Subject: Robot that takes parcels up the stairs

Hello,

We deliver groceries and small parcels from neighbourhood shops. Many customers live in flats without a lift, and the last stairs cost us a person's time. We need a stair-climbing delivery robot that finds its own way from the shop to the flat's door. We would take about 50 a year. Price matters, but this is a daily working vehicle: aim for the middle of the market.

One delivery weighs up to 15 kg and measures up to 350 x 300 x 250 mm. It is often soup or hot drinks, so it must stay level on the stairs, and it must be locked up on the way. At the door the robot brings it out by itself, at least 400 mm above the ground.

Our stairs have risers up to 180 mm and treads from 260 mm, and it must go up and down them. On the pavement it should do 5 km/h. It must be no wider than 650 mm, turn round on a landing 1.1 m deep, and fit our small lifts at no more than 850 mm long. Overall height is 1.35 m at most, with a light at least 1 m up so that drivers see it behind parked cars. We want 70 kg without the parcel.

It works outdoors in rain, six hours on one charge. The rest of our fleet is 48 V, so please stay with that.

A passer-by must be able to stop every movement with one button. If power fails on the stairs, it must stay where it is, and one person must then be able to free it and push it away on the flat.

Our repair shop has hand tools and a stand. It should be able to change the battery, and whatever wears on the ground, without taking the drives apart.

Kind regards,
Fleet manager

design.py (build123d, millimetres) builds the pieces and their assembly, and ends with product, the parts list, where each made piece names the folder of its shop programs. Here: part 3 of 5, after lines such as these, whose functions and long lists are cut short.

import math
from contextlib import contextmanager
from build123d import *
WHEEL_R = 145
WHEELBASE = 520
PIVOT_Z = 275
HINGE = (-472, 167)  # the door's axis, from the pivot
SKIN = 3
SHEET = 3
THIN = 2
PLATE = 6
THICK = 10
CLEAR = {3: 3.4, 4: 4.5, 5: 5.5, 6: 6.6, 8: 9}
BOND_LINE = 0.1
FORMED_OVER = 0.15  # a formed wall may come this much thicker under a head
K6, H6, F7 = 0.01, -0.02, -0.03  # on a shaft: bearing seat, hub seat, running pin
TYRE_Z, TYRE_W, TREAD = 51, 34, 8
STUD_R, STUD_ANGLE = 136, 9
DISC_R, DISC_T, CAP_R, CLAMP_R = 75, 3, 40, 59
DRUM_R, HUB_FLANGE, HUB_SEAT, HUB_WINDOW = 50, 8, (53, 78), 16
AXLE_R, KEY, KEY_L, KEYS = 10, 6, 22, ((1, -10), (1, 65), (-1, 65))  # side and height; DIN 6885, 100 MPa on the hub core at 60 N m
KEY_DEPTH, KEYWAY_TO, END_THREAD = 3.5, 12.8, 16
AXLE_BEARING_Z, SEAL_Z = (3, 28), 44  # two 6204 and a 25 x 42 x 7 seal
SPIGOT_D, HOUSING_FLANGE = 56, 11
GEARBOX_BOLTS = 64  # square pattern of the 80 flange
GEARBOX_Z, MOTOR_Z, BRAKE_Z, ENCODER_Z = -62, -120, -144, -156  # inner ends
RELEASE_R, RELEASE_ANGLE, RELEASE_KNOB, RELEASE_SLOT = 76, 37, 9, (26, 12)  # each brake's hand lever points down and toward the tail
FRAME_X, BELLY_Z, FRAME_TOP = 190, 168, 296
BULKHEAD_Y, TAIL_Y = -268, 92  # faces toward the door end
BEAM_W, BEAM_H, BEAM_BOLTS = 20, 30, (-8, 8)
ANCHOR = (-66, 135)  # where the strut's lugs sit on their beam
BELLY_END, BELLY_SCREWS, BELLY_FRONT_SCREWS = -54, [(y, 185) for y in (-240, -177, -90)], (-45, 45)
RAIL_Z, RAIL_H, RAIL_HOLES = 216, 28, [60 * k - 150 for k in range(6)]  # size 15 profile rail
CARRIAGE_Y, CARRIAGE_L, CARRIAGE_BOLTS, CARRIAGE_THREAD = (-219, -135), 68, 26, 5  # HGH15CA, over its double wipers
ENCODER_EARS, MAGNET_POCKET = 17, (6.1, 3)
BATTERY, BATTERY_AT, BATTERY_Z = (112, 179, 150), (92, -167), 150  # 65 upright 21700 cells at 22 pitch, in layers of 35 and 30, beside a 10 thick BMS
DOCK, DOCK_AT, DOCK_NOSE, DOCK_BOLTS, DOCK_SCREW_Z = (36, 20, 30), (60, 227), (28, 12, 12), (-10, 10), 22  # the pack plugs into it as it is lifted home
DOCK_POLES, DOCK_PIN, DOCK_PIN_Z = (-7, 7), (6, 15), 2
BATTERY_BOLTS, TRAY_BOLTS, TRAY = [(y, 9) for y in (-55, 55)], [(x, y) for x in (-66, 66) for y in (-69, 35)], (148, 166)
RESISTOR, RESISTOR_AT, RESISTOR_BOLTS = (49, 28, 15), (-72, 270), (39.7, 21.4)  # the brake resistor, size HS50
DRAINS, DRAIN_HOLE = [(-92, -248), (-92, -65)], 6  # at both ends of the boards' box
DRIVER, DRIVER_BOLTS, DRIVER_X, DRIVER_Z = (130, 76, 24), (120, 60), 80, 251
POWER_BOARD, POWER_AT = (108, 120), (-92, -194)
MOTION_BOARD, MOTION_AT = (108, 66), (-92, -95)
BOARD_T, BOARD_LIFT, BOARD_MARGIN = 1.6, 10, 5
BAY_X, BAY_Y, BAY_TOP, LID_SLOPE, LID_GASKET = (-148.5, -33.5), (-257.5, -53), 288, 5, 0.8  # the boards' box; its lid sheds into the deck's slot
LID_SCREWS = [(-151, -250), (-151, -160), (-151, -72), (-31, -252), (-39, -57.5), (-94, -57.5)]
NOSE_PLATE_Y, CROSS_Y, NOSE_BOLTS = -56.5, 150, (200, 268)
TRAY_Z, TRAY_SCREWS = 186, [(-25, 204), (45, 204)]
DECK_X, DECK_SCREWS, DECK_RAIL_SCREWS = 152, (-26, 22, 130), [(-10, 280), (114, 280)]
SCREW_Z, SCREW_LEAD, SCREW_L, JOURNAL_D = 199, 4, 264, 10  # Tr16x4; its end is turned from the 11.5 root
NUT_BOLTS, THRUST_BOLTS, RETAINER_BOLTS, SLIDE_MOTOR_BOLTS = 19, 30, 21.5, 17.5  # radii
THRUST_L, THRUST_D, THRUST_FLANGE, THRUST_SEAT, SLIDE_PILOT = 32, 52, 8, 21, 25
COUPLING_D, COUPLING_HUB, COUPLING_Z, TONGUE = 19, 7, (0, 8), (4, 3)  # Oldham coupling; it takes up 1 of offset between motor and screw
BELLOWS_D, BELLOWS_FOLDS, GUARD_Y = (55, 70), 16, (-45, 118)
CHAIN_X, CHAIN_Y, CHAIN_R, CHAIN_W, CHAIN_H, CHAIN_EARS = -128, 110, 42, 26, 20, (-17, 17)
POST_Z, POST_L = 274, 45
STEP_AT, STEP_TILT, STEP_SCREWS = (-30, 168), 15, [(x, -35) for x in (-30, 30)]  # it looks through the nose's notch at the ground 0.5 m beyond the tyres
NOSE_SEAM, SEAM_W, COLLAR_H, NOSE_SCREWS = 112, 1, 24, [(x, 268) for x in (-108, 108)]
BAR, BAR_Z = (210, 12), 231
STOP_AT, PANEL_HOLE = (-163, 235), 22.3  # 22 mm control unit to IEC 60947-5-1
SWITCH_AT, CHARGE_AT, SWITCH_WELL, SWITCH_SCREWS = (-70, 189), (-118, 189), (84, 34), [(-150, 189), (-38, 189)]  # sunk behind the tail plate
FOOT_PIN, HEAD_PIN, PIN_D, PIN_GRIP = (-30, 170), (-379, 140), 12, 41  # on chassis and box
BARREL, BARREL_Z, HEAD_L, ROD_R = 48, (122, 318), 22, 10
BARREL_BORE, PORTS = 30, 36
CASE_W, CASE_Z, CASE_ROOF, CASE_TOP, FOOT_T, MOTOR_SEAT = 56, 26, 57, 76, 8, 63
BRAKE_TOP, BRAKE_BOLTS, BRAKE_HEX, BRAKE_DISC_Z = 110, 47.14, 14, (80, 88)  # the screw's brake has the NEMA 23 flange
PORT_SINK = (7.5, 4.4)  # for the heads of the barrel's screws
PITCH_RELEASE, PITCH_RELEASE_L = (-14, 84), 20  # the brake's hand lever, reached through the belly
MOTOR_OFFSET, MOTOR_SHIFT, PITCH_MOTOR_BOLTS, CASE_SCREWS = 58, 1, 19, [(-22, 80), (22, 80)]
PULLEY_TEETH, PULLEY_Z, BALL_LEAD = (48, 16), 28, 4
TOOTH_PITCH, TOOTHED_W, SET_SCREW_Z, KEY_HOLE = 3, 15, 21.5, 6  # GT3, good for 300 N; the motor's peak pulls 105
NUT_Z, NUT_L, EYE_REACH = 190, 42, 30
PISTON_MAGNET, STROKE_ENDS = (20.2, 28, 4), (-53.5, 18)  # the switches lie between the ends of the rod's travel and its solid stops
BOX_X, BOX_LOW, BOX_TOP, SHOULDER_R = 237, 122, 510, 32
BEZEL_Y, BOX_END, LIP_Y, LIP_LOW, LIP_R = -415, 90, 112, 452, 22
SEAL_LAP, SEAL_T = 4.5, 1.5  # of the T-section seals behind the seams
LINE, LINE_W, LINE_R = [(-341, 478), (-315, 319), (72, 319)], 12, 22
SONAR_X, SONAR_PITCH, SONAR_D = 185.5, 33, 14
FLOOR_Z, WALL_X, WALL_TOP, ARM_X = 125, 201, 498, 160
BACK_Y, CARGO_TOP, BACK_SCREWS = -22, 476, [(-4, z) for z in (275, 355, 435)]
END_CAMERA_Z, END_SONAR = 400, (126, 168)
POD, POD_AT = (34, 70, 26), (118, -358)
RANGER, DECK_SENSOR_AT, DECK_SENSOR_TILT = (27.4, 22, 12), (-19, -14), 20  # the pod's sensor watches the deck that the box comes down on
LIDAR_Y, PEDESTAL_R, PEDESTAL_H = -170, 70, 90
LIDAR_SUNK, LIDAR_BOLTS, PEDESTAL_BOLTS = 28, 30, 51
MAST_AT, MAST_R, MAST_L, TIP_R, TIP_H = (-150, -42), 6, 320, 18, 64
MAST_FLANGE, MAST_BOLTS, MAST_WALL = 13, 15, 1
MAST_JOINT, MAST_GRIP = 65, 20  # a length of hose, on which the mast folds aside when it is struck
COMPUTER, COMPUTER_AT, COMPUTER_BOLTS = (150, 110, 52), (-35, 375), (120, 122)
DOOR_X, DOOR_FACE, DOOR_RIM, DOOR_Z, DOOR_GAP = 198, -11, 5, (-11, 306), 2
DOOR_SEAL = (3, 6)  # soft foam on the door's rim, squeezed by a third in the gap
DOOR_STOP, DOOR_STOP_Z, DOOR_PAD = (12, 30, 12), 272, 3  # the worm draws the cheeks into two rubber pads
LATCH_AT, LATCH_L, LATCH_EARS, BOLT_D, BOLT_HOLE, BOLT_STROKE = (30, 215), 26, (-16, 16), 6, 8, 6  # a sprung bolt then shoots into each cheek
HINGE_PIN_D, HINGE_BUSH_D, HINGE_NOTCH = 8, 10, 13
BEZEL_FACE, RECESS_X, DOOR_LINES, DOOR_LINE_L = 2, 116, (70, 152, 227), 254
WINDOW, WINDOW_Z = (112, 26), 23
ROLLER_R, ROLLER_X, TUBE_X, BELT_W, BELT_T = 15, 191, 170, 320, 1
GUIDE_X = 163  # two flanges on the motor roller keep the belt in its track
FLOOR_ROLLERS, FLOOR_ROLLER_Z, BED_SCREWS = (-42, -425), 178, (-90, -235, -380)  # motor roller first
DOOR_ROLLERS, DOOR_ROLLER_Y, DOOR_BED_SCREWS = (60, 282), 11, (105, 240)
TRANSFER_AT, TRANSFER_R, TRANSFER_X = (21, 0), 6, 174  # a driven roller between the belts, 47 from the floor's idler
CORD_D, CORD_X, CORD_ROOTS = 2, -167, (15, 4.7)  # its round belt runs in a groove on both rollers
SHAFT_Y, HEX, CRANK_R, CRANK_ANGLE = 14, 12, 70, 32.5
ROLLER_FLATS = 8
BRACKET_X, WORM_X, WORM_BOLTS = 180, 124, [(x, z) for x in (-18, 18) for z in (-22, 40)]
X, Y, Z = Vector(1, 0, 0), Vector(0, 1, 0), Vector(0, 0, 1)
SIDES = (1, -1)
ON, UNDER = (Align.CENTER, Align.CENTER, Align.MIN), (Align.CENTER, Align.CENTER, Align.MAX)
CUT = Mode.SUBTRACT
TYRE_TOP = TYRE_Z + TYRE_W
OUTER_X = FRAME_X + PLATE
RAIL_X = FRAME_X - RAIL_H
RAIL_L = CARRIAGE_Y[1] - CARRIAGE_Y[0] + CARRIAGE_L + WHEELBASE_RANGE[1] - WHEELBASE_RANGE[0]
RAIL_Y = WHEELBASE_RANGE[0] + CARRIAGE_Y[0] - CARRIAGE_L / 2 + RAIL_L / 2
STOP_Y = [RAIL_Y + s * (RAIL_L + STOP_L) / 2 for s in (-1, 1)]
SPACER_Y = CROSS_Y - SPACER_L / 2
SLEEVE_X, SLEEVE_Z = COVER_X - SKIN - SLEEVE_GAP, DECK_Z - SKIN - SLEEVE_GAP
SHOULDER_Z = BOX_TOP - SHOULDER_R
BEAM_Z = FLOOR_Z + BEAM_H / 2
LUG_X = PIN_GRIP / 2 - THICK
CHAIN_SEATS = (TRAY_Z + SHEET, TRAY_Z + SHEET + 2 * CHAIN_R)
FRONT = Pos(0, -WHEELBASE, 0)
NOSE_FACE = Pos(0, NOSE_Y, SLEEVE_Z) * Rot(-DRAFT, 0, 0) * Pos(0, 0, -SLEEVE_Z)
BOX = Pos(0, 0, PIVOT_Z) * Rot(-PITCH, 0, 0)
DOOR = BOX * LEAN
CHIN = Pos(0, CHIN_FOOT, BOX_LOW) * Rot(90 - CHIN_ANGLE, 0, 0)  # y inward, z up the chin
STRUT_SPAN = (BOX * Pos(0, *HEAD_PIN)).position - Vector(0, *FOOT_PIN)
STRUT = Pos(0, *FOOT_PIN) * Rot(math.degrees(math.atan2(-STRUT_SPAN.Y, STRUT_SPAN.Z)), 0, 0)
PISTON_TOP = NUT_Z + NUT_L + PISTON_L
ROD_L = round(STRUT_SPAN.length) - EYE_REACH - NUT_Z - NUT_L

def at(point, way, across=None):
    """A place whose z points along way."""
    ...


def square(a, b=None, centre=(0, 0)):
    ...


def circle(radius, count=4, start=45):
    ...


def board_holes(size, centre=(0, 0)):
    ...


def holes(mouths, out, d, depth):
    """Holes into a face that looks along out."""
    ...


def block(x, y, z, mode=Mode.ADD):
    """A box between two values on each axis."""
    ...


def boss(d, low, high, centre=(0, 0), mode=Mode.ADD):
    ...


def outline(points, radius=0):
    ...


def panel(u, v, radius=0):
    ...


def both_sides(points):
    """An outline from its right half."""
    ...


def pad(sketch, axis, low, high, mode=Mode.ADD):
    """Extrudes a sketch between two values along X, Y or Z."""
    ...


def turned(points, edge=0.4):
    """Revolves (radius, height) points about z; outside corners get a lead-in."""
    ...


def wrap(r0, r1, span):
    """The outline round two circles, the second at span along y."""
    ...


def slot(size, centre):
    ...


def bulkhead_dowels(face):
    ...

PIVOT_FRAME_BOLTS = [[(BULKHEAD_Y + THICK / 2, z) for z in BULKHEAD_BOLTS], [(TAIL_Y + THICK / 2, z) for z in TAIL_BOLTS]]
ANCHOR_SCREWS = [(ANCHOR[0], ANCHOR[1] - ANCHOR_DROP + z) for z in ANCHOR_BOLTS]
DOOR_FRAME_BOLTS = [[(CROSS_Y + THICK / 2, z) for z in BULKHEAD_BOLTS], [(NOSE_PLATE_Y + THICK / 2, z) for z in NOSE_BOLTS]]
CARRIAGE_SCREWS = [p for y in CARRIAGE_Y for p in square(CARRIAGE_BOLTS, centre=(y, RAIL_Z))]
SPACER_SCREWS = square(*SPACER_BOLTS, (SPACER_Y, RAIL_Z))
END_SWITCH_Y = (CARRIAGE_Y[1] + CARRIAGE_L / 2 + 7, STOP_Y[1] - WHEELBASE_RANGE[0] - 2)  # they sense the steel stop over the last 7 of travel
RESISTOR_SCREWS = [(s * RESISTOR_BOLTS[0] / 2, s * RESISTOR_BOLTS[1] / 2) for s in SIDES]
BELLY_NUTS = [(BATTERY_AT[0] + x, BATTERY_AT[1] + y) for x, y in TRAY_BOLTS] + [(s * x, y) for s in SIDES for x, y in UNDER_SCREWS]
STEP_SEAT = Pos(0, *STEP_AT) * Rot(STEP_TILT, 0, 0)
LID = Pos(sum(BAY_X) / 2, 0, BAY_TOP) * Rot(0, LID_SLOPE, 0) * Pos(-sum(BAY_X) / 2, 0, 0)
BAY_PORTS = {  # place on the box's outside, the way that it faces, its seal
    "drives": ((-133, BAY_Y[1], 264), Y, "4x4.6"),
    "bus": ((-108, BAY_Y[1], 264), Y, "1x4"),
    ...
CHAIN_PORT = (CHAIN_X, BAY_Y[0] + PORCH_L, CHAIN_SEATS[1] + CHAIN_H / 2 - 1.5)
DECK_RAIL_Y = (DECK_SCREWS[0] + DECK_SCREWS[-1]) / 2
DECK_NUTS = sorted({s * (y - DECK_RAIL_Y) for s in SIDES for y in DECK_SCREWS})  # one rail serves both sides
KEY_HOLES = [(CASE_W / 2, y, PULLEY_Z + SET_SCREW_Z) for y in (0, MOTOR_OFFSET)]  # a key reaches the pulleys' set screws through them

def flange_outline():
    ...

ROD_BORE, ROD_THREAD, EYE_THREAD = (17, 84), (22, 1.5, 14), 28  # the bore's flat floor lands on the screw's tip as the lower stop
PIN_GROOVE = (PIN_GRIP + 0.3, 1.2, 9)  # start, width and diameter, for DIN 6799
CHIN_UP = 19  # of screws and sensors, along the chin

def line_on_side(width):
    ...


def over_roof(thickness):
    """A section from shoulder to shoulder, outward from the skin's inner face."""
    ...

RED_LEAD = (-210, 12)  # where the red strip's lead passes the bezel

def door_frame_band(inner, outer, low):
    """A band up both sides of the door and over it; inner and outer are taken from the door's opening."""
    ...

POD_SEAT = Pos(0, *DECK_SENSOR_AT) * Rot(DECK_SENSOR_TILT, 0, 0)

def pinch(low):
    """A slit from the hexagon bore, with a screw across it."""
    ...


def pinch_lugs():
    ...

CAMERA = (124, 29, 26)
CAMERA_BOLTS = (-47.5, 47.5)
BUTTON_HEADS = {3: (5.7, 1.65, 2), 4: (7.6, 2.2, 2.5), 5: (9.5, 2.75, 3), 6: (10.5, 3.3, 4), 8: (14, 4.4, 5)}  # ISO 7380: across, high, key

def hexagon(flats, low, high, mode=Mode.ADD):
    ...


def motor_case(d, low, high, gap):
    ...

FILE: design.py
def release_lever(place, root, tip):
    with Locations(place):
        boss(RELEASE_KNOB + 3, root - 3, root + 4)
        boss(5, root, tip)
        boss(RELEASE_KNOB, tip - 10, tip)


def make_brake(d, length):
    with BuildPart() as brake:
        boss(d, 0, length)
        release_lever(at((0, 0, length / 2), X), d / 2, RELEASE_R)
        boss(d * 0.78, 2.8, 8.2, mode=CUT)
        boss(16, 0, length, mode=CUT)
    return brake.part


def make_encoder(d, length):
    with BuildPart() as encoder:
        turned([(5.2, 0), (d / 2, 0), (d / 2, length), (0, length), (0, length - 3), (5.2, length - 3)], 1)
    return encoder.part


DRIVER_SOCKETS = {"supply": (0, 0), "bus 1": (-42, 0), "bus 2": (42, 0), "encoder 1": (-21, 0), "encoder 2": (21, 0), "input": (0, -20), "brake 1": (-18, -20), "brake 2": (18, -20), "motor 1": (-40, -20), "motor 2": (40, -20)}
DRIVER_PLUGS = {  # all sealed, and no kind fits another's socket: type, and the socket's width, height and corner radius
    "supply": ("Deutsch 2", 16, 20, 3), "motor": ("Superseal 3", 22, 14, 5), "brake": ("Superseal 2", 16, 14, 5), "encoder": ("M5 4", 9, 9, 4), "bus": ("M8 5", 13, 13, 6), "input": ("M8 3", 13, 13, 6),
}


def make_motor_driver():
    w, h, t = DRIVER
    with BuildPart() as driver:
        pad(panel((-w / 2, w / 2), (-h / 2, h / 2), 3), Z, 0, 4)
        pad(panel((11 - w / 2, w / 2 - 11), (-h / 2, h / 2), 3), Z, 4, t - 3)
        for socket, (x, y) in DRIVER_SOCKETS.items():
            _, wide, high, radius = DRIVER_PLUGS[socket.split()[0]]
            pad(panel((x - wide / 2, x + wide / 2), (y - high / 2, y + high / 2), radius), Z, t - 3, t)
        holes([(*p, 4) for p in square(*DRIVER_BOLTS)], Z, CLEAR[4], 4)
    return driver.part


DOCK_Y = BULKHEAD_Y + THICK + DOCK[1] / 2


def dock_nose(play=0):
    w, l, _ = DOCK_NOSE
    return panel((-w / 2 - play, w / 2 + play), (-l / 2 - play, l / 2 + play), 3)


def make_battery():
    w, l, h = BATTERY
    x, y, ledge = DOCK_AT[0] - BATTERY_AT[0], DOCK_Y - BATTERY_AT[1], DOCK_AT[1] - BATTERY_Z - 1
    with BuildPart() as battery:
        Box(w, l, h, align=ON)
        fillet(battery.edges(), 4)
        block((-w, x + DOCK[0] / 2 + 2), (-l, y + DOCK[1] / 2 + 2), (ledge, h), CUT)
        pad(Pos(x, y) * dock_nose(), Z, ledge, ledge + DOCK_NOSE[2])
        chamfer(battery.edges().filter_by_position(Axis.Z, ledge + DOCK_NOSE[2], ledge + DOCK_NOSE[2]), 2)  # leads it into the dock
        holes([(x + pole, y, ledge + DOCK_NOSE[2]) for pole in DOCK_POLES], Z, DOCK_PIN[0], DOCK_NOSE[2] - DOCK_PIN_Z)
        for s in SIDES:
            holes(on_side(s, w / 2, BATTERY_BOLTS), X * s, 4, 7)
    return battery.part


def make_battery_dock():
    with BuildPart() as dock:
        Box(*DOCK, align=ON)
        pad(dock_nose(0.1), Z, 0, DOCK_NOSE[2], CUT)
        holes([(x, 0, DOCK_PIN_Z) for x in DOCK_POLES], -Z, *DOCK_PIN)
        holes([(x, -DOCK[1] / 2, DOCK_SCREW_Z) for x in DOCK_BOLTS], -Y, 4, 7)
    return dock.part


def make_brake_resistor():
    l, w, h = RESISTOR
    with BuildPart() as resistor:
        Box(l, w, THIN, align=ON)
        Box(l, w / 2, h, align=ON)
        fillet(resistor.edges().filter_by(Axis.X).group_by(Axis.Z)[-1], 3)
        holes([(*p, THIN) for p in RESISTOR_SCREWS], Z, CLEAR[3], THIN)
    return resistor.part


def rail_section(play=0):
    return outline(both_sides([(7.5 + play, -play), (7.5 + play, 6.8), (5.5 + play, 8.7), (5.5 + play, 10.2), (7.5 + play, 12), (7.5 + play, 15 + play)]))


def make_rail():
    with BuildPart() as rail:
        pad(rail_section(), X, -RAIL_L / 2, RAIL_L / 2)
        holes([(x, 0, 15) for x in RAIL_HOLES], Z, CLEAR[4], 15)
        holes([(x, 0, 15) for x in RAIL_HOLES], Z, 7.5, 5)
    return rail.part


def make_carriage():
    with BuildPart() as carriage:
        block((-20, 20), (-17, 17), (4.3, RAIL_H))
        block((-CARRIAGE_L / 2, CARRIAGE_L / 2), (-16.5, 16.5), (4.3, RAIL_H - 1))
        pad(rail_section(0.1), X, -CARRIAGE_L, CARRIAGE_L, CUT)
        holes([(*p, RAIL_H) for p in square(CARRIAGE_BOLTS)], Z, 4, CARRIAGE_THREAD)
    return carriage.part


def make_end_switch():
    with BuildPart() as switch:
        block((-6, 6), (-12, 19), (0, 10))
        holes([(0, y, 0) for y in (4, 14)], -Z, 3, 6)
    return switch.part


SLIDE_MOTOR_L = 92

def make_slide_motor():
    with BuildPart() as motor:
        boss(42, -32, 0)
        boss(41, -SLIDE_MOTOR_L, -32)
        boss(SLIDE_PILOT + F7, 0, 2)
        boss(8.1, -12, 2, mode=CUT)
        holes([(*p, 0) for p in circle(SLIDE_MOTOR_BOLTS, 4, 0)], Z, 4, 8)
    return motor.part


def flatted_shaft(d, low, high, mode=Mode.ADD):
    with BuildSketch() as sketch:
        Circle(d / 2)
        with Locations((d - 1, 0)):
            Rectangle(d, d, mode=CUT)
    pad(sketch.sketch, Z, low, high, mode)


def make_slide_motor_shaft():
    with BuildPart() as shaft:
        boss(8, -11.9, THICK - COUPLING_HUB)
        flatted_shaft(8, THICK - COUPLING_HUB, THICK - 0.3)
    return shaft.part


SCREW_SHOULDER = COUPLING_Z[1] + COUPLING_HUB


def make_lead_screw():
    with BuildPart() as screw:
        flatted_shaft(8, COUPLING_Z[1] + 0.3, SCREW_SHOULDER)
        boss(JOURNAL_D, SCREW_SHOULDER, THRUST_L)
        boss(16, THRUST_L, SCREW_L)
    return screw.part


def make_coupling_hub():
    wide, high = TONGUE
    with BuildPart() as hub:
        Box(2 * COUPLING_D, wide, high, rotation=(0, 0, 45), align=ON)
        boss(COUPLING_D, 0, high, mode=Mode.INTERSECT)
        boss(COUPLING_D, -COUPLING_HUB, 0)
        flatted_shaft(8, -COUPLING_HUB, high, CUT)
        holes([(COUPLING_D / 2, 0, -COUPLING_HUB / 2)], X, 4, COUPLING_D / 2)
    return hub.part


def make_coupling_disc():
    wide, high = TONGUE
    with BuildPart() as disc:
        boss(COUPLING_D, *COUPLING_Z)
        for s, z in zip(SIDES, COUPLING_Z):
            with Locations((0, 0, z)):
                Box(2 * COUPLING_D, wide, 2 * high + 0.2, rotation=(0, 0, 45 * s), mode=CUT)
    return disc.part


def make_bellows():
    (root, crest), wall, start, end = (d / 2 for d in BELLOWS_D), 1.2, THRUST_FLANGE + 8, WHEELBASE + BULKHEAD_Y - CROSS_Y - THICK
    folds = [(crest if k % 2 else root, start + (end - 1 - start) * k / (2 * BELLOWS_FOLDS)) for k in range(2 * BELLOWS_FOLDS + 1)]
    with BuildPart() as bellows:
        turned([(THRUST_D / 2, start - 5), (root + wall, start - 5), *((r + wall, z) for r, z in folds), (root + wall, end), (root - 3, end), (root - 3, end - 1), *folds[::-1], (THRUST_D / 2, start)], 0)
    return bellows.part


def make_lead_nut():
    with BuildPart() as nut:
        boss(48, 0, 10)
        boss(28, 0, 30)
        boss(16.2, 0, 30, mode=CUT)
        holes([(*p, 10) for p in circle(NUT_BOLTS)], Z, CLEAR[5], 10)
    return nut.part


def make_ball_screw():
    with BuildPart() as screw:
        flatted_shaft(8, PULLEY_Z, PULLEY_Z + PULLEY_L)
        boss(12, PULLEY_Z + PULLEY_L, CASE_TOP)
        hexagon(BRAKE_HEX, CASE_TOP, BRAKE_DISC_Z[1] + 2)
        boss(16, BRAKE_DISC_Z[1] + 2, NUT_Z + NUT_L + 30)
    return screw.part


def make_pitch_brake():
    with BuildPart() as brake:
        pad(flange_outline(), Z, CASE_TOP, BRAKE_TOP)
        release_lever(at((PITCH_RELEASE[0], -CASE_W / 2, PITCH_RELEASE[1]), -Y), 0, PITCH_RELEASE_L)
        boss(24, CASE_TOP, BRAKE_TOP, mode=CUT)
        boss(48, BRAKE_DISC_Z[0] - 0.2, BRAKE_DISC_Z[1] + 0.2, mode=CUT)
        holes([(*p, BRAKE_TOP) for p in square(BRAKE_BOLTS)], Z, CLEAR[4], BRAKE_TOP - CASE_TOP)
    return brake.part


def make_brake_disc():
    with BuildPart() as disc:
        boss(47, *BRAKE_DISC_Z)
        hexagon(BRAKE_HEX + 0.04, *BRAKE_DISC_Z, CUT)
    return disc.part


def make_ball_nut():
    with BuildPart() as nut:
        boss(28, 0, NUT_L)
        boss(ROD_THREAD[0], NUT_L, NUT_L + 12)
        boss(16.2, 0, NUT_L + 12, mode=CUT)
    return nut.part


def make_rod_end():
    with BuildPart() as end:
        Cylinder(15, 2 * LUG_X - 1, rotation=(0, 90, 0))
        boss(12, -54, -10)
        holes([(LUG_X, 0, 0)], X, PIN_D, 2 * LUG_X)
    return end.part


PULLEY_L = TOOTHED_W + 10


def pulley_radius(teeth):
    return teeth * TOOTH_PITCH / math.tau - 0.381


def make_pulley(teeth):
    r, flange = pulley_radius(teeth), TOOTHED_W + 2
    with BuildPart() as pulley:
        with BuildSketch(Plane.XY.offset(1)):
            Circle(r)
            with PolarLocations(r, teeth):
                Rectangle(2.3, 1.7, mode=CUT)
        extrude(amount=flange - 1)
        boss(2 * r + 4, 0, 1)
        boss(2 * r + 4, flange, flange + 1)
        boss(16, flange + 1, PULLEY_L)
        flatted_shaft(8, 0, PULLEY_L, CUT)
        holes([(8, 0, SET_SCREW_Z)], X, 4, 5)
    return pulley.part


def make_belt(r0, r1, span, width, thickness):
    with BuildPart() as belt:
        pad(wrap(r0 + thickness, r1 + thickness, span), Z, -width / 2, width / 2)
        pad(wrap(r0, r1, span), Z, -width / 2, width / 2, CUT)
    return belt.part


PITCH_MOTOR_L, PITCH_ENCODER_L = 125, 35


def make_pitch_stator():
    with BuildPart() as stator:
        motor_case(56, 0, PITCH_MOTOR_L, 29)
        boss(24.95, -2, 0)
        block((-10, 10), (20, 28), (38, 62))  # flat for its rating plate
        boss(8.1, -2, PITCH_MOTOR_L, mode=CUT)
        holes([(*p, 0) for p in circle(PITCH_MOTOR_BOLTS)], -Z, 4, 8)
    return stator.part


def make_pitch_rotor():
    with BuildPart() as rotor:
        flatted_shaft(8, PULLEY_Z - MOTOR_SEAT, -8)
        boss(8, -8, PITCH_MOTOR_L + 10)
        boss(28, 7.2, PITCH_MOTOR_L - 7.2)
    return rotor.part


STROKE_SWITCH_L = 24


def make_stroke_switch():
    with BuildPart() as switch:
        block((-2.5, 2.5), (-4.5, 1.5), (0, STROKE_SWITCH_L))
    return switch.part


def make_pivot_encoder():
    with BuildPart() as encoder:
        boss(16, 0.5 - PLATE, 0)
        boss(25, 0, 8)
        pad(Rot(0, 0, 90) * slot((2 * ENCODER_EARS + 8, 9), (0, 0)), Z, 0, 3)
        holes([(0, s * ENCODER_EARS, 3) for s in SIDES], Z, CLEAR[3], 3)
    return encoder.part


WORM_BACK = BACK_Y + SHEET - SHAFT_Y


def make_door_motor():
    with BuildPart() as motor:
        pad(panel((WORM_BACK, -WORM_BACK), (-32, 50), 4), X, -26, 26)
        boss(46, 50, 160, (0, 8))
        holes([(26, 0, 0)], X, 22.2, 52)
        holes([(11, 0, 0)], X, 56.4, 22)
        holes([(x, WORM_BACK, z) for x, z in WORM_BOLTS], -Y, 5, 9)
    return motor.part


WORM_HUB = 27


def make_worm_wheel():
    with BuildPart() as wheel:
        boss(22, -WORM_HUB - THICK, WORM_HUB)
        boss(56, -10.8, 10.8)
        hexagon(HEX + 0.1, -WORM_HUB, WORM_HUB, CUT)
        pad(pinch_lugs(), Z, -WORM_HUB - THICK, -WORM_HUB)
        block((-HEX, HEX), (-HEX, 0), (-WORM_HUB, 1 - WORM_HUB), CUT)
        pinch(-WORM_HUB - THICK)
    return wheel.part


def make_roller_axle(core):
    with BuildPart() as axle:
        boss(12, -ROLLER_X, ROLLER_X)
        boss(core, 20, TUBE_X - 12.2)
        for s in SIDES:
            holes([(0, 0, s * ROLLER_X)], Z * s, 5, 10)
            for k in SIDES:
                block((k * ROLLER_FLATS / 2, k * 7), (-7, 7), (s * (ROLLER_X - 5), s * ROLLER_X), CUT)
    return axle.part


def make_roller_tube():
    with BuildPart() as tube:
        boss(2 * ROLLER_R, -TUBE_X, TUBE_X)
        boss(2 * ROLLER_R - 4, 12 - TUBE_X, TUBE_X - 12, mode=CUT)
        boss(12.1, -TUBE_X, TUBE_X, mode=CUT)
    return tube.part


def cord_groove(root):
    r = 0.55 * CORD_D
    with Locations((0, 0, CORD_X)):
        Cylinder(2 * ROLLER_R, 2 * r, mode=CUT)
        Cylinder(root + r, 2 * r)
        Torus(root + r, r, mode=CUT)


def make_motor_roller_tube():
    with BuildPart() as tube:
        add(make_roller_tube())
        for s in SIDES:
            boss(2 * (ROLLER_R + CORD_D), *sorted((s * GUIDE_X, s * TUBE_X)))
        cord_groove(CORD_ROOTS[0])
        boss(12.1, -TUBE_X, TUBE_X, mode=CUT)
    return tube.part


def make_transfer_belt():
    path = wrap(*(root + CORD_D / 2 for root in CORD_ROOTS), TRANSFER_SPAN.length).wire()
    with BuildPart() as belt:
        with BuildSketch(Plane(path @ 0, z_dir=path % 0)):
            Circle(CORD_D / 2)
        sweep(path=path)
    return belt.part


def make_transfer_axle():
    with BuildPart() as axle:
        boss(6, -TRANSFER_X, TRANSFER_X)
        for s in SIDES:
            boss(8, *sorted((s * (TRANSFER_X - 16), s * (TRANSFER_X - 12.1))))
            holes([(0, 0, s * TRANSFER_X)], Z * s, 3, 8)
    return axle.part


def make_transfer_tube():
    with BuildPart() as tube:
        boss(2 * TRANSFER_R, 1 - TRANSFER_X, TRANSFER_X - 1)
        boss(2 * TRANSFER_R - 2, 12 - TRANSFER_X, TRANSFER_X - 12, mode=CUT)
        cord_groove(CORD_ROOTS[1])
        boss(6.06, -TRANSFER_X, TRANSFER_X, mode=CUT)
    return tube.part


def make_door_pad():
    with BuildPart() as buffer:
        Box(DOOR_STOP[2], DOOR_STOP[1], DOOR_PAD, align=ON)
    return buffer.part


BOLT_TIP, PLUNGER = ROLLER_X - 1 - WALL_X - SHEET, (9, 2, 16)  # the plunger's diameter and ends


def make_door_latch():
    d, low, high = PLUNGER
    with BuildPart() as latch:
        pad(slot((2 * LATCH_EARS[1] + 10, 12), (0, 0)), Z, 0, 6)
        boss(20, 0, LATCH_L)
        boss(2 * BOLT_D + 2 * F7, -SHEET - 4, 0)  # the bolt's guide, seated in the wall
        boss(BOLT_D + 0.1, BOLT_TIP, low, mode=CUT)
        boss(d + 0.1, low, high + BOLT_STROKE, mode=CUT)
        holes([(x, 0, 0) for x in LATCH_EARS], -Z, 4, 6)
    return latch.part


def make_latch_bolt():
    d, low, high = PLUNGER
    with BuildPart() as bolt:
        turned([(0, BOLT_TIP), (BOLT_D / 2, BOLT_TIP), (BOLT_D / 2, low), (d / 2, low), (d / 2, high), (0, high)], 0.6)
    return bolt.part


def make_computer():
    w, h, t = COMPUTER
    with BuildPart() as computer:
        pad(panel((-w / 2, w / 2), (-h / 2, h / 2), 3), Z, 0, t)
        pad(panel((8 - w / 2, w / 2 - 8), (-h / 2 - 12, h / 2 + 12), 3), Z, 0, 3)
        with Locations((0, 0, t)), GridLocations(9, 0, 15, 1):
            Box(5, h, 12, align=UNDER, mode=CUT)
        holes([(*p, 3) for p in square(*COMPUTER_BOLTS)], Z, CLEAR[4], 3)
    return computer.part


def make_main_switch():
    with BuildPart() as switch:
        boss(22, -28, 0)
        turned([(0, 0), (14, 0), (14, 3), (10, 3), (10, 6), (0, 6)], 0.8)
        block((-1, 1), (-5, 5), (3, 6), CUT)
    return switch.part


def make_charging_socket():
    with BuildPart() as socket:
        boss(22, -18, 0)
        turned([(0, 0), (14, 0), (14, 3), (10, 3), (10, 10), (7.5, 10), (7.5, 2), (0, 2)], 0.6)
    return socket.part


def make_socket_cap():
    with BuildPart() as cap:
        turned([(9.5, 3), (12, 3), (12, 12), (0, 12), (0, 10), (9.5, 10)], 0.6)
    return cap.part


# ---- Bought units that show
def make_stop_button():
    with BuildPart() as button:
        boss(22, -16, 0)
        boss(20, -44, -16)
        boss(30, 0, 4)
    return button.part


def make_stop_head():
    with BuildPart() as head:
        boss(22, 4, 9)
        boss(40, 9, 21)
        fillet(head.edges().sort_by(Axis.Z)[-1], 7)
    return head.part


def make_light_bar():
    with BuildPart() as bar:
        pad(slot((BAR[0] - 1, BAR[1] - 1), (0, 0)), Z, -SKIN, 0.5)
        pad(slot((BAR[0] + 10, BAR[1] + 10), (0, 0)), Z, -SKIN - 3, -SKIN)
    return bar.part


def make_light_line():
    with BuildPart() as line:
        pad(line_on_side(LINE_W), X, 0, SKIN + 1)
        split(bisect_by=Plane.XY.offset(SHOULDER_Z - SEAM_W), keep=Keep.BOTTOM)
    return line.part


def make_roof_light():
    with BuildPart() as line:
        pad(over_roof(SKIN + 1), Y, LINE[0][0] - LINE_W / 2, LINE[0][0] + LINE_W / 2)
    return line.part


def make_door_seal():
    with BuildSketch() as band:
        for grow, mode in ((DOOR_SEAL[0], Mode.ADD), (-BOND_LINE, CUT)):
            add(panel((-DOOR_X - grow, DOOR_X + grow), (-100, DOOR_Z[1] + grow), 6 + grow), mode=mode)
    with BuildPart() as seal:
        pad(band.sketch, Y, DOOR_RIM - DOOR_SEAL[1], DOOR_RIM)
        split(bisect_by=Plane.XY.offset(HINGE_NOTCH / 2))  # the lower edge stays open, to drain
    return seal.part


def make_bezel_seal():
    with BuildPart() as seal:
        for inner, outer, lap in ((-SKIN - SEAL_T, -SKIN, SEAL_LAP), (-SKIN, -1, 0)):
            with BuildSketch() as band:
                for grow, mode in ((outer, Mode.ADD), (inner, CUT)):
                    add(panel((-BOX_X - grow, BOX_X + grow), (0, BOX_TOP + grow), SHOULDER_R - 2 + grow), mode=mode)
                add(panel((-BOX_X, BOX_X), (0, FLOOR_Z)), mode=CUT)
            pad(band.sketch, Y, BEZEL_Y - lap, BEZEL_Y + SEAM_W + lap)
    return seal.part


SHOULDER_SEAL_Y = (BEZEL_Y + SEAM_W + SEAL_LAP, BOX_END - SEAL_LAP)


def make_shoulder_seal():
    half, fin = (SHOULDER_SEAL_Y[1] - SHOULDER_SEAL_Y[0]) / 2, SEAM_W / 2
    with BuildPart() as seal:
        pad(outline(both_sides([(fin + SEAL_LAP, -SEAL_T), (fin + SEAL_LAP, 0), (fin, 0), (fin, SKIN - 1)])), X, -half, half)
    return seal.part


def make_red_strip():
    with BuildPart() as strip:
        pad(door_frame_band(6, 14, RED_LEAD[1] - 8), Z, 0, 2.5)
    return strip.part


def make_lidar():
    with BuildPart() as lidar:
        turned([(0, 0), (42.5, 0), (42.5, LIDAR_SUNK), (37, LIDAR_SUNK), (37, 54), (0, 54)], 0.8)
        holes([(*p, 0) for p in circle(LIDAR_BOLTS)], -Z, 3, 7)
    return lidar.part


def make_lidar_cap():
    with BuildPart() as cap:
        boss(84, 54, 60)
        boss(58, 60, 72)
        with Locations((0, 0, 60)), PolarLocations(35, 28):
            Box(13.6, 3, 12, align=ON)
    return cap.part


def make_depth_camera():
    w, h, t = CAMERA
    with BuildPart() as camera:
        pad(slot((w, h), (0, 0)), Z, -t, 0)
        pad(slot((WINDOW[0] - 1.2, WINDOW[1] - 1.2), (0, 0)), Z, 0, 1.5)
        block((26, 40), (-24, 0), (-16, -6))  # angled outlet of its cable
        holes([(x, 0, 1.5) for x in (-44, -12, 12, 44)], Z, 11, 0.8)
        holes([(x, 0, -t) for x in CAMERA_BOLTS], -Z, 4, 6)
    return camera.part


def make_camera_pane():
    with BuildPart() as pane:
        pad(slot([size - 2 * BOND_LINE for size in WINDOW], (0, 0)), Z, 1.7, 2.8)
    return pane.part


SONAR = (54, 18, 11)


def make_ultrasonic_sensor():
    with BuildPart() as sensor:
        Box(*SONAR, align=UNDER)
        for s in SIDES:
            boss(SONAR_D, 0, SKIN - 0.5, (s * SONAR_PITCH / 2, 0))
    return sensor.part


def make_ranger():
    with BuildPart() as sensor:
        Box(*RANGER)
        holes([(s * 6, -RANGER[1] / 2, 0) for s in SIDES], -Y, 9, 1)
    return sensor.part


PARCEL = (220, 300, 200)


def make_parcel():
    with BuildPart() as parcel:
        Box(*PARCEL, align=(Align.CENTER, Align.MAX, Align.MIN))
        block((1 - PARCEL[0] / 2, PARCEL[0] / 2 - 1), (1 - PARCEL[1], -1), (1, PARCEL[2] - 1), CUT)
        block((-1, 1), (1 - PARCEL[1], -1), (1, PARCEL[2]), CUT)  # between its flaps
    return parcel.part


def make_mast_lamp():
    with BuildPart() as lamp:
        boss(2 * MAST_R - 2.1, -10, 0)
        boss(2 * MAST_R - 0.5, 0, 26)
    return lamp.part


# ---- Putting it together
# Screws and threaded ends in metal go in with medium thread locker; the tyres' studs have lock nuts.
# Bought bushes, seals and clinch nuts come oversize or knurled, and are drawn at the size of their seats
PLACES, BODIES, JOINS, STEPS, TIES = {}, {}, [], [[]], {}
HOME = Location()


def direction(place, way):
    return [round(v, 5) for v in (place * Pos(way)).position - place.position]


def point(place, *spot):
    return [round(v, 3) for v in (place * Pos(*spot)).position]


def copy_of(piece, body, place):
    PLACES.setdefault(piece, []).append(place)
    BODIES.setdefault(body, []).append(name := f"{piece}-{len(PLACES[piece])}")
    return name


def step(names, place, way, travel=None, **words):
    """One step of the order; way is a direction in place's coordinates, or a list of moves outward."""
    if isinstance(way, list):
        words["path"] = [direction(place, move) for move in way]
    elif way is not None:
        words.update({"from": direction(place, way), "travel": travel or 900})
    STEPS[-1].append({"put": names, **words})


def put(piece, body, place=HOME, way=Z, travel=None, **joins):
    """Adds one copy; press=, glue= and the like name what it is joined to."""
    step([name := copy_of(piece, body, place)], place, way, travel)
    JOINS.extend([name, other, how] for how, others in joins.items() for other in ([others] if isinstance(others, str) else others))
    return name


def unit(parts, way=Z, travel=None):
    """Adds the parts of one bought unit, each as (piece, body, place)."""
    step(names := [copy_of(*part) for part in parts], parts[0][2], way, travel)
    return names


def screws(piece, body, frame, heads, out, way=None):
    step(names := [copy_of(piece, body, frame * at(head, out)) for head in heads], frame, way or out, float(piece.rpartition("x")[2]) + 4)
    return names


def bearing(size, inner, outer, place, way, shaft=None, seat=None):
    rings = unit([(f"Bearing {size} inner", inner, place), (f"Bearing {size} outer", outer, place)], way)
    JOINS.extend([ring, other, "press"] for ring, other in zip(rings, (shaft, seat)) if other)
    return rings


@contextmanager
def aside(name, place, way, travel=None):
    """What is put inside is built on the bench, and then goes on as one."""
    STEPS.append([])
    yield
    steps = STEPS.pop()
    STEPS[-1].append({"group": name, "steps": steps})
    step(["@" + name], place, way, travel)


def put_sheet(piece, body, place, way, *rows, size=4):
    """A sheet goes on with its clinch nuts; each row is their seats and the way that these face, in the sheet's coordinates."""
    with aside(f"{piece} {len(PLACES.get(piece, [])) + 1} with nuts", place, way):
        sheet = put(piece, body, place, None)
        for seats, out in rows:
            step(nuts := [copy_of(f"Clinch nut M{size}", body, place * at(seat, out)) for seat in seats], place, out, 4)
            JOINS.extend([nut, sheet, "press"] for nut in nuts)
    return sheet


def inside_flanges(x, spots):
    return [(on_side(s, x, spots), X * -s) for s in SIDES]


def across(s, x, thickness):
    """The place of a plate whose inner face lies at x on side s."""
    return Pos(x if s > 0 else -x - thickness, 0, 0)


def on_side(s, x, spots):
    return [(s * x, y, z) for y, z in spots]


HAND = {1: "right", -1: "left"}
WHEELS = {f"{end} {HAND[s]} wheel": (half, frame, s) for end, half, frame in (("pivot end", "pivot half", HOME), ("door end", "door half", FRONT)) for s in SIDES}
SCREW_AXIS = at((0, BULKHEAD_Y, SCREW_Z), -Y)
SLIDE_MOTOR = SCREW_AXIS * Pos(0, 0, -THICK)
PITCH_MOTOR = STRUT * Pos(0, MOTOR_OFFSET, MOTOR_SEAT)
CHAIN_ANCHORS = {"door half": FRONT * Pos(CHAIN_X, CHAIN_Y, CHAIN_SEATS[0]), "pivot half": Pos(CHAIN_X, BULKHEAD_Y + THICK / 2, CHAIN_SEATS[1])}
BATTERY_DOCK = Pos(DOCK_AT[0], DOCK_Y, DOCK_AT[1])
BRAKE_RESISTOR = at((RESISTOR_AT[0], BULKHEAD_Y, RESISTOR_AT[1]), -Y)
TIE_POST = at((0, TAIL_Y, POST_Z), -Y)
PIVOT_ENCODER = at((-OUTER_X, 0, PIVOT_Z), -X)
DRIVERS = [*(at((s * DRIVER_X, TAIL_Y, DRIVER_Z), -Y) for s in SIDES), FRONT * at((0, NOSE_PLATE_Y + THICK, DRIVER_Z), Y, -X)]
END_SWITCHES = [at((-FRAME_X, y, RAIL_Z), X) for y in END_SWITCH_Y]
STROKE_SWITCHES = [STRUT * Rot(0, 0, 180) * Pos(8 * s, BARREL / 2, PISTON_TOP + (PISTON_MAGNET[2] - STROKE_SWITCH_L) / 2 + end) for s, end in zip(SIDES, STROKE_ENDS)]
STOP_BUTTON = FRONT * NOSE_FACE * at((STOP_AT[0], -FORMED_OVER, STOP_AT[1]), -Y)
LIGHT_BAR = FRONT * NOSE_FACE * at((0, 0, BAR_Z), -Y)
MAIN_SWITCH, CHARGE_SOCKET = (at((x, TAIL_Y, z), Y) for x, z in (SWITCH_AT, CHARGE_AT))
ON_BACK = lambda spot, lift=0: BOX * at((spot[0], BACK_Y + SHEET + lift, spot[1]), Y, -X)
BEZEL_FRONT = DOOR * at((0, BEZEL_FACE, 0), -Y)
CAMERAS = [DOOR * at((0, DOOR_FACE + SKIN, WINDOW_Z), -Y), BOX * at((0, BOX_END - SKIN, END_CAMERA_Z), Y, -X)]
SONARS = [*(BOX * CHIN * at((s * SONAR_X, SKIN, CHIN_UP - 2), -Y, X * s) for s in SIDES), *(BOX * at((s * END_SONAR[0], BOX_END - SKIN, END_SONAR[1]), Y, X * s) for s in SIDES)]
LIDAR = BOX * Pos(0, LIDAR_Y, BOX_TOP + PEDESTAL_H - LIDAR_SUNK)
DECK_SENSOR, STEP_SENSOR = BOX * Pos(*POD_AT, FLOOR_Z - THIN) * POD_SEAT, FRONT * STEP_SEAT
MAST = BOX * Pos(*MAST_AT, BOX_TOP + MAST_FLANGE + MAST_JOINT - MAST_GRIP)
PARCEL_PLACE = BOX * Pos(0, BACK_Y - BUTTON_HEADS[5][1], FLOOR_ROLLER_Z + ROLLER_R + BELT_T)
DOOR_SHAFT = BOX * at((0, SHAFT_Y, HINGE[1]), X) * Rot(0, 0, CRANK_ANGLE - 90)
ROLLERS = {"door": [DOOR * at((0, DOOR_ROLLER_Y, z), X, Y) for z in DOOR_ROLLERS], "floor": [BOX * at((0, y, FLOOR_ROLLER_Z), X, Z) for y in FLOOR_ROLLERS]}
LATCHES = {f"{HAND[s]} bolt": DOOR * at((s * (WALL_X + SHEET), *LATCH_AT), X * s, Z * -s) for s in SIDES}
TRANSFER = DOOR * at((0, *TRANSFER_AT), X)
TRANSFER_SPAN = Vector(0, *TRANSFER_AT) - Vector(0, DOOR_ROLLER_Y, DOOR_ROLLERS[0])


def wheel_place(wheel):
    _, frame, s = WHEELS[wheel]
    return frame * at((s * FRAME_X, 0, WHEEL_R), X * s)


def fit_wheel_drive(wheel):
    half, place = WHEELS[wheel][0], wheel_place(wheel)
    down = Y * -WHEELS[wheel][2]
    inward = lambda z: place * Pos(0, 0, z) * Rot(180, 0, 0)
    lever = Rot(0, 0, WHEELS[wheel][2] * RELEASE_ANGLE)
    unit([("Wheel gearbox", half, place), ("Planet carrier", wheel, place), ("Wheel stator", half, place), ("Wheel rotor", wheel + " rotor", place),
          ("Wheel brake", half, inward(MOTOR_Z) * lever), ("Wheel encoder", half, inward(BRAKE_Z))], [Z * -6, down * 200])
    with aside(wheel + " housing", place, Z):
        housing = put("Axle housing", half, place, None)
        with aside(wheel + " axle", place, -Z):
            axle = put("Axle", wheel, place, None)
            bearing("6204", wheel, half, place * Pos(0, 0, AXLE_BEARING_Z[0]), -Z, axle, housing)
            put("Bearing spacer", half, place * Pos(0, 0, AXLE_BEARING_Z[0] + 14))
            bearing("6204", wheel, half, place * Pos(0, 0, AXLE_BEARING_Z[1]), Z, axle, housing)
        put("Shaft seal", half, place * Pos(0, 0, SEAL_Z), press=housing)
        put("Seal sleeve", wheel, place * Pos(0, 0, AXLE_BEARING_Z[1] + 14))
        for s, z in KEYS:
            put("Key", wheel, place * Rot(0, 0, 90 - 90 * s) * Pos(AXLE_R - KEY_DEPTH, 0, z), X, press=axle)
    screws("Screw M6x25", half, place, [(*p, HOUSING_FLANGE) for p in square(GEARBOX_BOLTS)], Z)


def fit_wheel(wheel):
    place, s = wheel_place(wheel), WHEELS[wheel][2]
    with aside(wheel + " hub", place, Z):
        put("Hub core", wheel, place, press=put("Wheel hub", wheel, place, None))
    put("Hub washer", wheel, place * Pos(0, 0, HUB_SEAT[1]))
    screws("Screw M8x16", wheel, place, [(0, 0, HUB_SEAT[1] + 2)], Z)
    with aside(wheel + " tyre", place, Z):
        put("Flexible wheel", wheel, place * Pos(0, 0, TYRE_Z + TYRE_W / 2) * Rot(90 - 90 * s, 0, 0), None)  # all four sweep the same way
        step([copy_of("Clamp sleeve", wheel, place * Pos(*p, TYRE_Z)) for p in circle(CLAMP_R, 6, 0)], place, Z)
        studs = circle(STUD_R, 6, s * STUD_ANGLE)
        screws("Screw M4x40", wheel, place, [(*p, TYRE_TOP) for p in studs], Z)
        step([copy_of("Stud nut", wheel, place * at((*p, TYRE_Z), -Z)) for p in studs], place, -Z)
    put("Hub disc", wheel, place * Pos(0, 0, TYRE_TOP))
    screws("Screw M5x45", wheel, place, [(*p, TYRE_TOP + DISC_T) for p in circle(CLAMP_R, 6, 0)], Z)


def fit_driver(body, place):
    put("Motor driver", body, place, [Z * 2, Y * 200])
    screws("Screw M4x12", body, place, [(*p, 4) for p in square(*DRIVER_BOLTS)], Z)


def fit_board(piece, size, body, place, under=SHEET, way=Z):
    """A board goes in with its four spacers; place lies on the sheet that carries them."""
    spots = board_holes(size)
    with aside(f"{piece} on spacers", place, way):
        put(piece, body, place * Pos(0, 0, BOARD_LIFT), None)
        step([copy_of("Board spacer", body, place * Pos(*p)) for p in spots], place, -Z, 20)
        screws("Screw M3x6", body, place, [(*p, BOARD_LIFT + BOARD_T) for p in spots], Z)
    screws(f"Screw M3x{under + 5}", body, place, [(*p, -under) for p in spots], -Z)


def fit_coupling_hub(place):
    put("Coupling hub", "lead screw", place)
    put("Set screw M4x5", "lead screw", place * at((8, 0, -COUPLING_HUB / 2), X))


def fit_dowels(body, frame, s, spots, seat):
    for spot in on_side(s, OUTER_X, spots):
        put("Dowel", body, frame * at(spot, X * -s), -Z, press=seat)


def build_pivot_half(body="pivot half"):
    bulkhead = put("Pivot bulkhead", body, Pos(0, BULKHEAD_Y, 0), None)
    with aside("slide motor", SLIDE_MOTOR, -Z):
        unit([("Slide motor", body, SLIDE_MOTOR), ("Slide motor shaft", "lead screw", SLIDE_MOTOR)], None)
        fit_coupling_hub(SCREW_AXIS * Pos(0, 0, COUPLING_Z[0]))
        put("Coupling disc", "lead screw", SCREW_AXIS)
    screws("Screw M4x16", body, SCREW_AXIS, [(*p, 0) for p in circle(SLIDE_MOTOR_BOLTS, 4, 0)], Z)
    unit([("Battery dock", body, BATTERY_DOCK), *(("Dock contact", body, BATTERY_DOCK * Pos(x, 0, DOCK_PIN_Z)) for x in DOCK_POLES)], Y)
    JOINS.extend([f"Dock contact-{k}", "Battery dock-1", "glue"] for k in (1, 2))  # potted with their leads
    screws("Screw M4x16", body, BATTERY_DOCK, [(x, -DOCK[1] / 2 - THICK, DOCK_SCREW_Z) for x in DOCK_BOLTS], -Y)  # they are tightened with a pack held in the dock
    put("Brake resistor", body, BRAKE_RESISTOR)
    screws("Screw M3x8", body, BRAKE_RESISTOR, [(*p, THIN) for p in RESISTOR_SCREWS], Z)
    for s in SIDES:
        fit_dowels(body, HOME, s, bulkhead_dowels(BULKHEAD_Y), bulkhead)
        put("Pivot side plate", body, across(s, FRAME_X, PLATE), X * s)
        screws("Screw M5x16", body, HOME, on_side(s, OUTER_X, PIVOT_FRAME_BOLTS[0]), X * s)
    with aside("tail", HOME, Y):
        put("Tail plate", body, Pos(0, TAIL_Y, 0), None)
        put("Switch panel", body, Pos(0, TAIL_Y, 0), -Y)
        screws("Screw M4x10", body, HOME, [(x, TAIL_Y - SHEET, z) for x, z in SWITCH_SCREWS], -Y)
        for piece, place in (("Main switch", MAIN_SWITCH), ("Charging socket", CHARGE_SOCKET)):
            put(piece, body, place)
            put("Panel nut", body, place * at((0, 0, -SHEET), -Z))
    put_sheet("Belly plate", body, HOME, -Z, *inside_flanges(FRAME_X - SHEET, BELLY_SCREWS), ([(*p, BELLY_Z + SHEET) for p in BELLY_NUTS], Z))
    screws("Screw M4x10", body, HOME, [(x, BULKHEAD_Y + THICK / 2, BELLY_Z) for x in BELLY_FRONT_SCREWS], -Z, [Z * -200])
    with aside("board box", HOME, [Z * 10, Y * 5, Z * 300]):
        box = put("Board box", body, HOME, None)
        for name, (spot, out, wires) in BAY_PORTS.items():
            TIES[name + " seal"] = {"by": put(f"Cable seal {wires}", body, at(spot, out), snap=box), **fork(at(spot, out), (0, 0, -THIN / 2), Z)}
        TIES["chain seal"] = {"by": put("Chain seal", body, at(CHAIN_PORT, -Y), snap=box), **fork(at(CHAIN_PORT, -Y), (0, 0, -THIN / 2), Z)}
        for spot in DRAINS:
            put("Drain valve", body, at((*spot, BELLY_Z + SHEET), -Z), snap=box)
    fit_board("Power board", POWER_BOARD, body, Pos(*POWER_AT, BELLY_Z + SHEET + THIN), SHEET + THIN, [Z * 5, Y * 22, Z * 300])
    fit_board("Motion board", MOTION_BOARD, body, Pos(*MOTION_AT, BELLY_Z + SHEET + THIN), SHEET + THIN)
    put("Anchor beam", body, Pos(0, *ANCHOR), -Z)
    for s in SIDES:
        screws("Screw M5x16", body, HOME, on_side(s, OUTER_X, PIVOT_FRAME_BOLTS[1]), X * s)
        screws("Screw M8x20", body, HOME, on_side(s, OUTER_X, ANCHOR_SCREWS), X * s)
        screws("Screw M4x12", body, HOME, on_side(s, OUTER_X, BELLY_SCREWS), X * s)
        for y in CARRIAGE_Y:
            put("Carriage", body, at((s * RAIL_X, y, RAIL_Z), X * s), Y * s)
        screws("Screw M4x10", body, HOME, on_side(s, OUTER_X, CARRIAGE_SCREWS), X * s)
        fit_wheel_drive(f"pivot end {HAND[s]} wheel")
    for place in END_SWITCHES:
        put("End switch", body, place, Y)
        screws("Screw M3x10", body, place, [(0, y, -PLATE) for y in (4, 14)], -Z)
    put("Pivot encoder", body, PIVOT_ENCODER)
    screws("Screw M3x8", body, PIVOT_ENCODER, [(0, s * ENCODER_EARS, 3) for s in SIDES], Z)
    for place in DRIVERS[:2]:
        fit_driver(body, place)
    put("Clip standoff", body, TIE_POST, [Z * 8, Y * 100])
    put("Cable clip", body, TIE_POST * Pos(0, 0, POST_L), Y)
    screws("Screw M4x8", body, TIE_POST, [(0, 0, POST_L + 2)], Z)
    fit_ties(body)

def build_door_half(body="door half"):
    with aside("door half", HOME, -Y):
        bulkhead = put("Door bulkhead", body, FRONT * Pos(0, CROSS_Y, 0), None)
        nut = FRONT * at((0, CROSS_Y, SCREW_Z), -Y)
        screw, _ = unit([("Lead screw", "lead screw", SCREW_AXIS), ("Lead nut", body, nut)])
        screws("Cap screw M5x20", body, nut, [(*p, 10) for p in circle(NUT_BOLTS)], Z)  # the nut finds its place, and is tightened with the slide run in
        put("Bellows", body, SCREW_AXIS, -Z, glue=bulkhead)
        with aside("thrust bearing", SCREW_AXIS, -Z):
            housing = put("Thrust housing", "pivot half", SCREW_AXIS, None)
            bearing("6300", "lead screw", "pivot half", SCREW_AXIS * Pos(0, 0, THRUST_SEAT), Z, screw, housing)
            put("Bearing retainer", "pivot half", SCREW_AXIS * Pos(0, 0, THRUST_L))
            screws("Screw M3x8", "pivot half", SCREW_AXIS, [(*p, THRUST_L + SHEET) for p in circle(RETAINER_BOLTS)], Z)
        put("Lock nut M10", "lead screw", SCREW_AXIS * Pos(0, 0, THRUST_SEAT - 5), -Z)
        fit_coupling_hub(SCREW_AXIS * at((0, 0, COUPLING_Z[1]), -Z))
        for s in SIDES:
            fit_dowels(body, FRONT, s, bulkhead_dowels(CROSS_Y), bulkhead)
            put("Door side plate", body, FRONT * across(s, FRAME_X, PLATE), X * s)
            screws("Screw M5x16", body, FRONT, on_side(s, OUTER_X, DOOR_FRAME_BOLTS[0]), X * s)
        put("Nose plate", body, FRONT * Pos(0, NOSE_PLATE_Y, 0), -Y)
        put("Screw guard", body, FRONT, glue=put_sheet("Nose belly plate", body, FRONT, -Z, *inside_flanges(FRAME_X - SHEET, TRAY_SCREWS), ([(*p, TRAY_Z + SHEET) for p in STEP_SCREWS], Z)))
        put("Step sensor", body, STEP_SENSOR, -Z, glue=put("Step bracket", body, FRONT, -Z))
        screws("Screw M4x10", body, FRONT, [(*p, TRAY_Z - SHEET) for p in STEP_SCREWS], -Z)
        fit_driver(body, DRIVERS[2])
        fit_chain_anchor(body)
        for s in SIDES:
            screws("Screw M5x16", body, FRONT, on_side(s, OUTER_X, DOOR_FRAME_BOLTS[1]), X * s)
            screws("Screw M4x12", body, FRONT, on_side(s, OUTER_X, TRAY_SCREWS), X * s)
            put("Arm spacer", body, FRONT * at((s * RAIL_X, SPACER_Y, RAIL_Z), X * s), Y * s)
            put("Slide arm", body, FRONT * across(s, RAIL_X - THICK, THICK) * Pos(0, 0, RAIL_Z), Y)
            screws("Screw M6x45", body, FRONT, on_side(s, OUTER_X, SPACER_SCREWS), X * s)
            rail = FRONT * at((s * RAIL_X, RAIL_Y, RAIL_Z), X * s)
            put("Rail", body, rail)
            screws("Cap screw M4x20", body, rail, [(x, 0, 10) for x in RAIL_HOLES], Z)
            fit_rail_stop(s, STOP_Y[0])
            fit_wheel_drive(f"door end {HAND[s]} wheel")
            put_sheet("Deck rail", body, FRONT * Pos(0, DECK_RAIL_Y, 0) * Rot(0, 0, 90 - 90 * s), Z, ([(DECK_X, y, SLEEVE_Z - SKIN - SHEET) for y in DECK_NUTS], -Z),
                      ([(FRAME_X - SHEET, y - DECK_RAIL_Y, z) for y, z in DECK_RAIL_SCREWS], -X))
            screws("Screw M4x12", body, FRONT, on_side(s, OUTER_X, DECK_RAIL_SCREWS), X * s)
        fit_ties(body)
    screws("Cap screw M4x20", "pivot half", SLIDE_MOTOR, [(*p, 0) for p in circle(THRUST_BOLTS)], -Z, [Z * -130, Y * 200])
    for s in SIDES:
        fit_rail_stop(s, STOP_Y[1])
    fit_chain_anchor("pivot half")
    step([copy_of("Energy chain", body, CHAIN_ANCHORS[body] * Pos(0, 0, CHAIN_H / 2))], HOME, Z)


def fit_chain_anchor(body):
    put("Chain anchor", body, CHAIN_ANCHORS[body])
    screws("Screw M3x6", body, CHAIN_ANCHORS[body], [(x, 0, 1.5) for x in CHAIN_EARS], Z)


def fit_rail_stop(s, y):
    place = FRONT * at((s * RAIL_X, y, RAIL_Z), X * s)
    put("Rail stop", "door half", place, Y * s)
    screws("Screw M4x20", "door half", place, [(0, z, -THICK) for z in BEAM_BOLTS], -Z)


def fit_pin(body, place):
    put("Strut pin", body, place * at((PIN_GRIP / 2, 0, 0), -X), -Z, 60)
    put("E-clip", body, place * at((PIN_GRIP / 2 - PIN_GROOVE[0] - 0.05, 0, 0), -X, -Z), -X, 30, snap=f"Strut pin-{len(PLACES['Strut pin'])}")


def build_strut(body="strut"):
    foot_pin = Pos(0, *FOOT_PIN)
    with aside("strut", HOME, Z):
        case = put("Belt case", body, STRUT, None)
        inner, _ = bearing("3201", "ball screw", body, STRUT * Pos(0, 0, CASE_TOP - 16), Z, seat=case)
        unit([("Pitch brake", body, STRUT), ("Brake disc", "ball screw", STRUT)])  # on the screw itself: it holds 3 kN, with or without the belt
        screw, _ = unit([("Ball screw", "ball screw", STRUT), ("Ball nut", "rod", STRUT * Pos(0, 0, NUT_Z))])
        JOINS.append([inner, screw, "press"])
        put("Lock nut M12", "ball screw", STRUT * Pos(0, 0, CASE_TOP - 22), -Z)
        unit([("Pitch stator", body, PITCH_MOTOR), ("Pitch rotor", "pitch rotor", PITCH_MOTOR), ("Pitch encoder", body, PITCH_MOTOR * Pos(0, 0, PITCH_MOTOR_L))])
        screws("Screw M4x12", body, PITCH_MOTOR, [(*p, CASE_ROOF - MOTOR_SEAT) for p in circle(PITCH_MOTOR_BOLTS)], -Z)
        with aside("pitch belt", STRUT, -Z):  # the belt is laid round both pulleys, and the three go on together with the motor slid in
            put("Large pulley", "ball screw", STRUT * Pos(0, 0, PULLEY_Z), None)
            put("Small pulley", "pitch rotor", STRUT * Pos(0, MOTOR_OFFSET, PULLEY_Z))
            step([copy_of("Toothed belt", body, STRUT * Pos(0, 0, PULLEY_Z + (TOOTHED_W + 3) / 2))], STRUT, None, in_place="wound")
        for shaft, (x, y, z) in zip(("ball screw", "pitch rotor"), KEY_HOLES):
            put("Set screw M4x5", shaft, STRUT * at((8, y, z), X))
            put("Blanking plug", body, STRUT * at((x, y, z), -X), -Z, press=case)
        rod = put("Strut rod", "rod", STRUT * Pos(0, 0, NUT_Z + NUT_L))
        magnet = put("Piston magnet", "rod", STRUT * Pos(0, 0, PISTON_TOP), glue=rod)
        put("Stop sleeve", "rod", STRUT * Pos(0, 0, PISTON_TOP + PISTON_MAGNET[2]), glue=magnet)
        with aside("barrel", STRUT, Z):
            barrel = put("Strut barrel", body, STRUT, None)
            put("Barrel flange", body, STRUT * Pos(0, 0, BRAKE_TOP), -Z)
            screws("Cap screw M4x20", body, STRUT, [(*p, BRAKE_TOP + PORT_SINK[1]) for p in square(PORTS)], -Z)
        foot = put("Strut foot", body, STRUT, -Z)
        put("Foot bush", body, STRUT * at((0.5 - LUG_X, 0, 0), X), press=foot)
        screws("Cap screw M4x100", body, STRUT, [(*p, CASE_Z - FOOT_T) for p in square(BRAKE_BOLTS)], -Z)
        screws("Screw M4x16", body, STRUT, [(*p, CASE_Z - FOOT_T) for p in CASE_SCREWS], -Z)
        top = STRUT * Pos(0, 0, BARREL_Z[1])
        with aside("strut head", STRUT, Z):
            head = put("Strut head", body, top, None)
            put("Guide bush", body, top * Pos(0, 0, 1), -Z, press=head)
            put("Rod wiper", body, top * Pos(0, 0, HEAD_L - 5), press=head)
        screws("Cap screw M4x35", body, top, [(*p, HEAD_L) for p in square(PORTS)], Z)
        with aside("rod end", STRUT, Z):
            put("Rod end", "rod", STRUT * Pos(0, 0, STRUT_SPAN.length), None)
            put("Rod nut", "rod", STRUT * Pos(0, 0, NUT_Z + NUT_L + ROD_L), -Z)
        for place in STROKE_SWITCHES:
            put("Stroke switch", body, place, Y, glue=barrel)
        for s in SIDES:
            put("Foot lug", "pivot half", foot_pin * across(s, LUG_X, THICK), X * s)
        fit_pin("pivot half", foot_pin)
        fit_ties(body)
    screws("Cap screw M5x30", "pivot half", Pos(0, *ANCHOR), [(s * (LUG_X + THICK / 2), -BEAM_W / 2, z) for s in SIDES for z in BEAM_BOLTS], -Y)


def close_board_box(body="pivot half"):
    with aside("board lid", HOME, [Z * 40, X * -300]):
        put("Lid gasket", body, LID, -Z, glue=put("Board lid", body, LID * Pos(0, 0, LID_GASKET), None))
    screws("Tapping screw 2.9x9.5", body, LID, [(*p, LID_GASKET + THIN) for p in LID_SCREWS], Z)


def beam_screws(x, y, out):
    screws("Cap screw M5x30", "box", BOX, [(s * (x + THICK / 2), y + out.Y * BEAM_W / 2, BEAM_Z + z) for s in SIDES for z in BEAM_BOLTS], out)
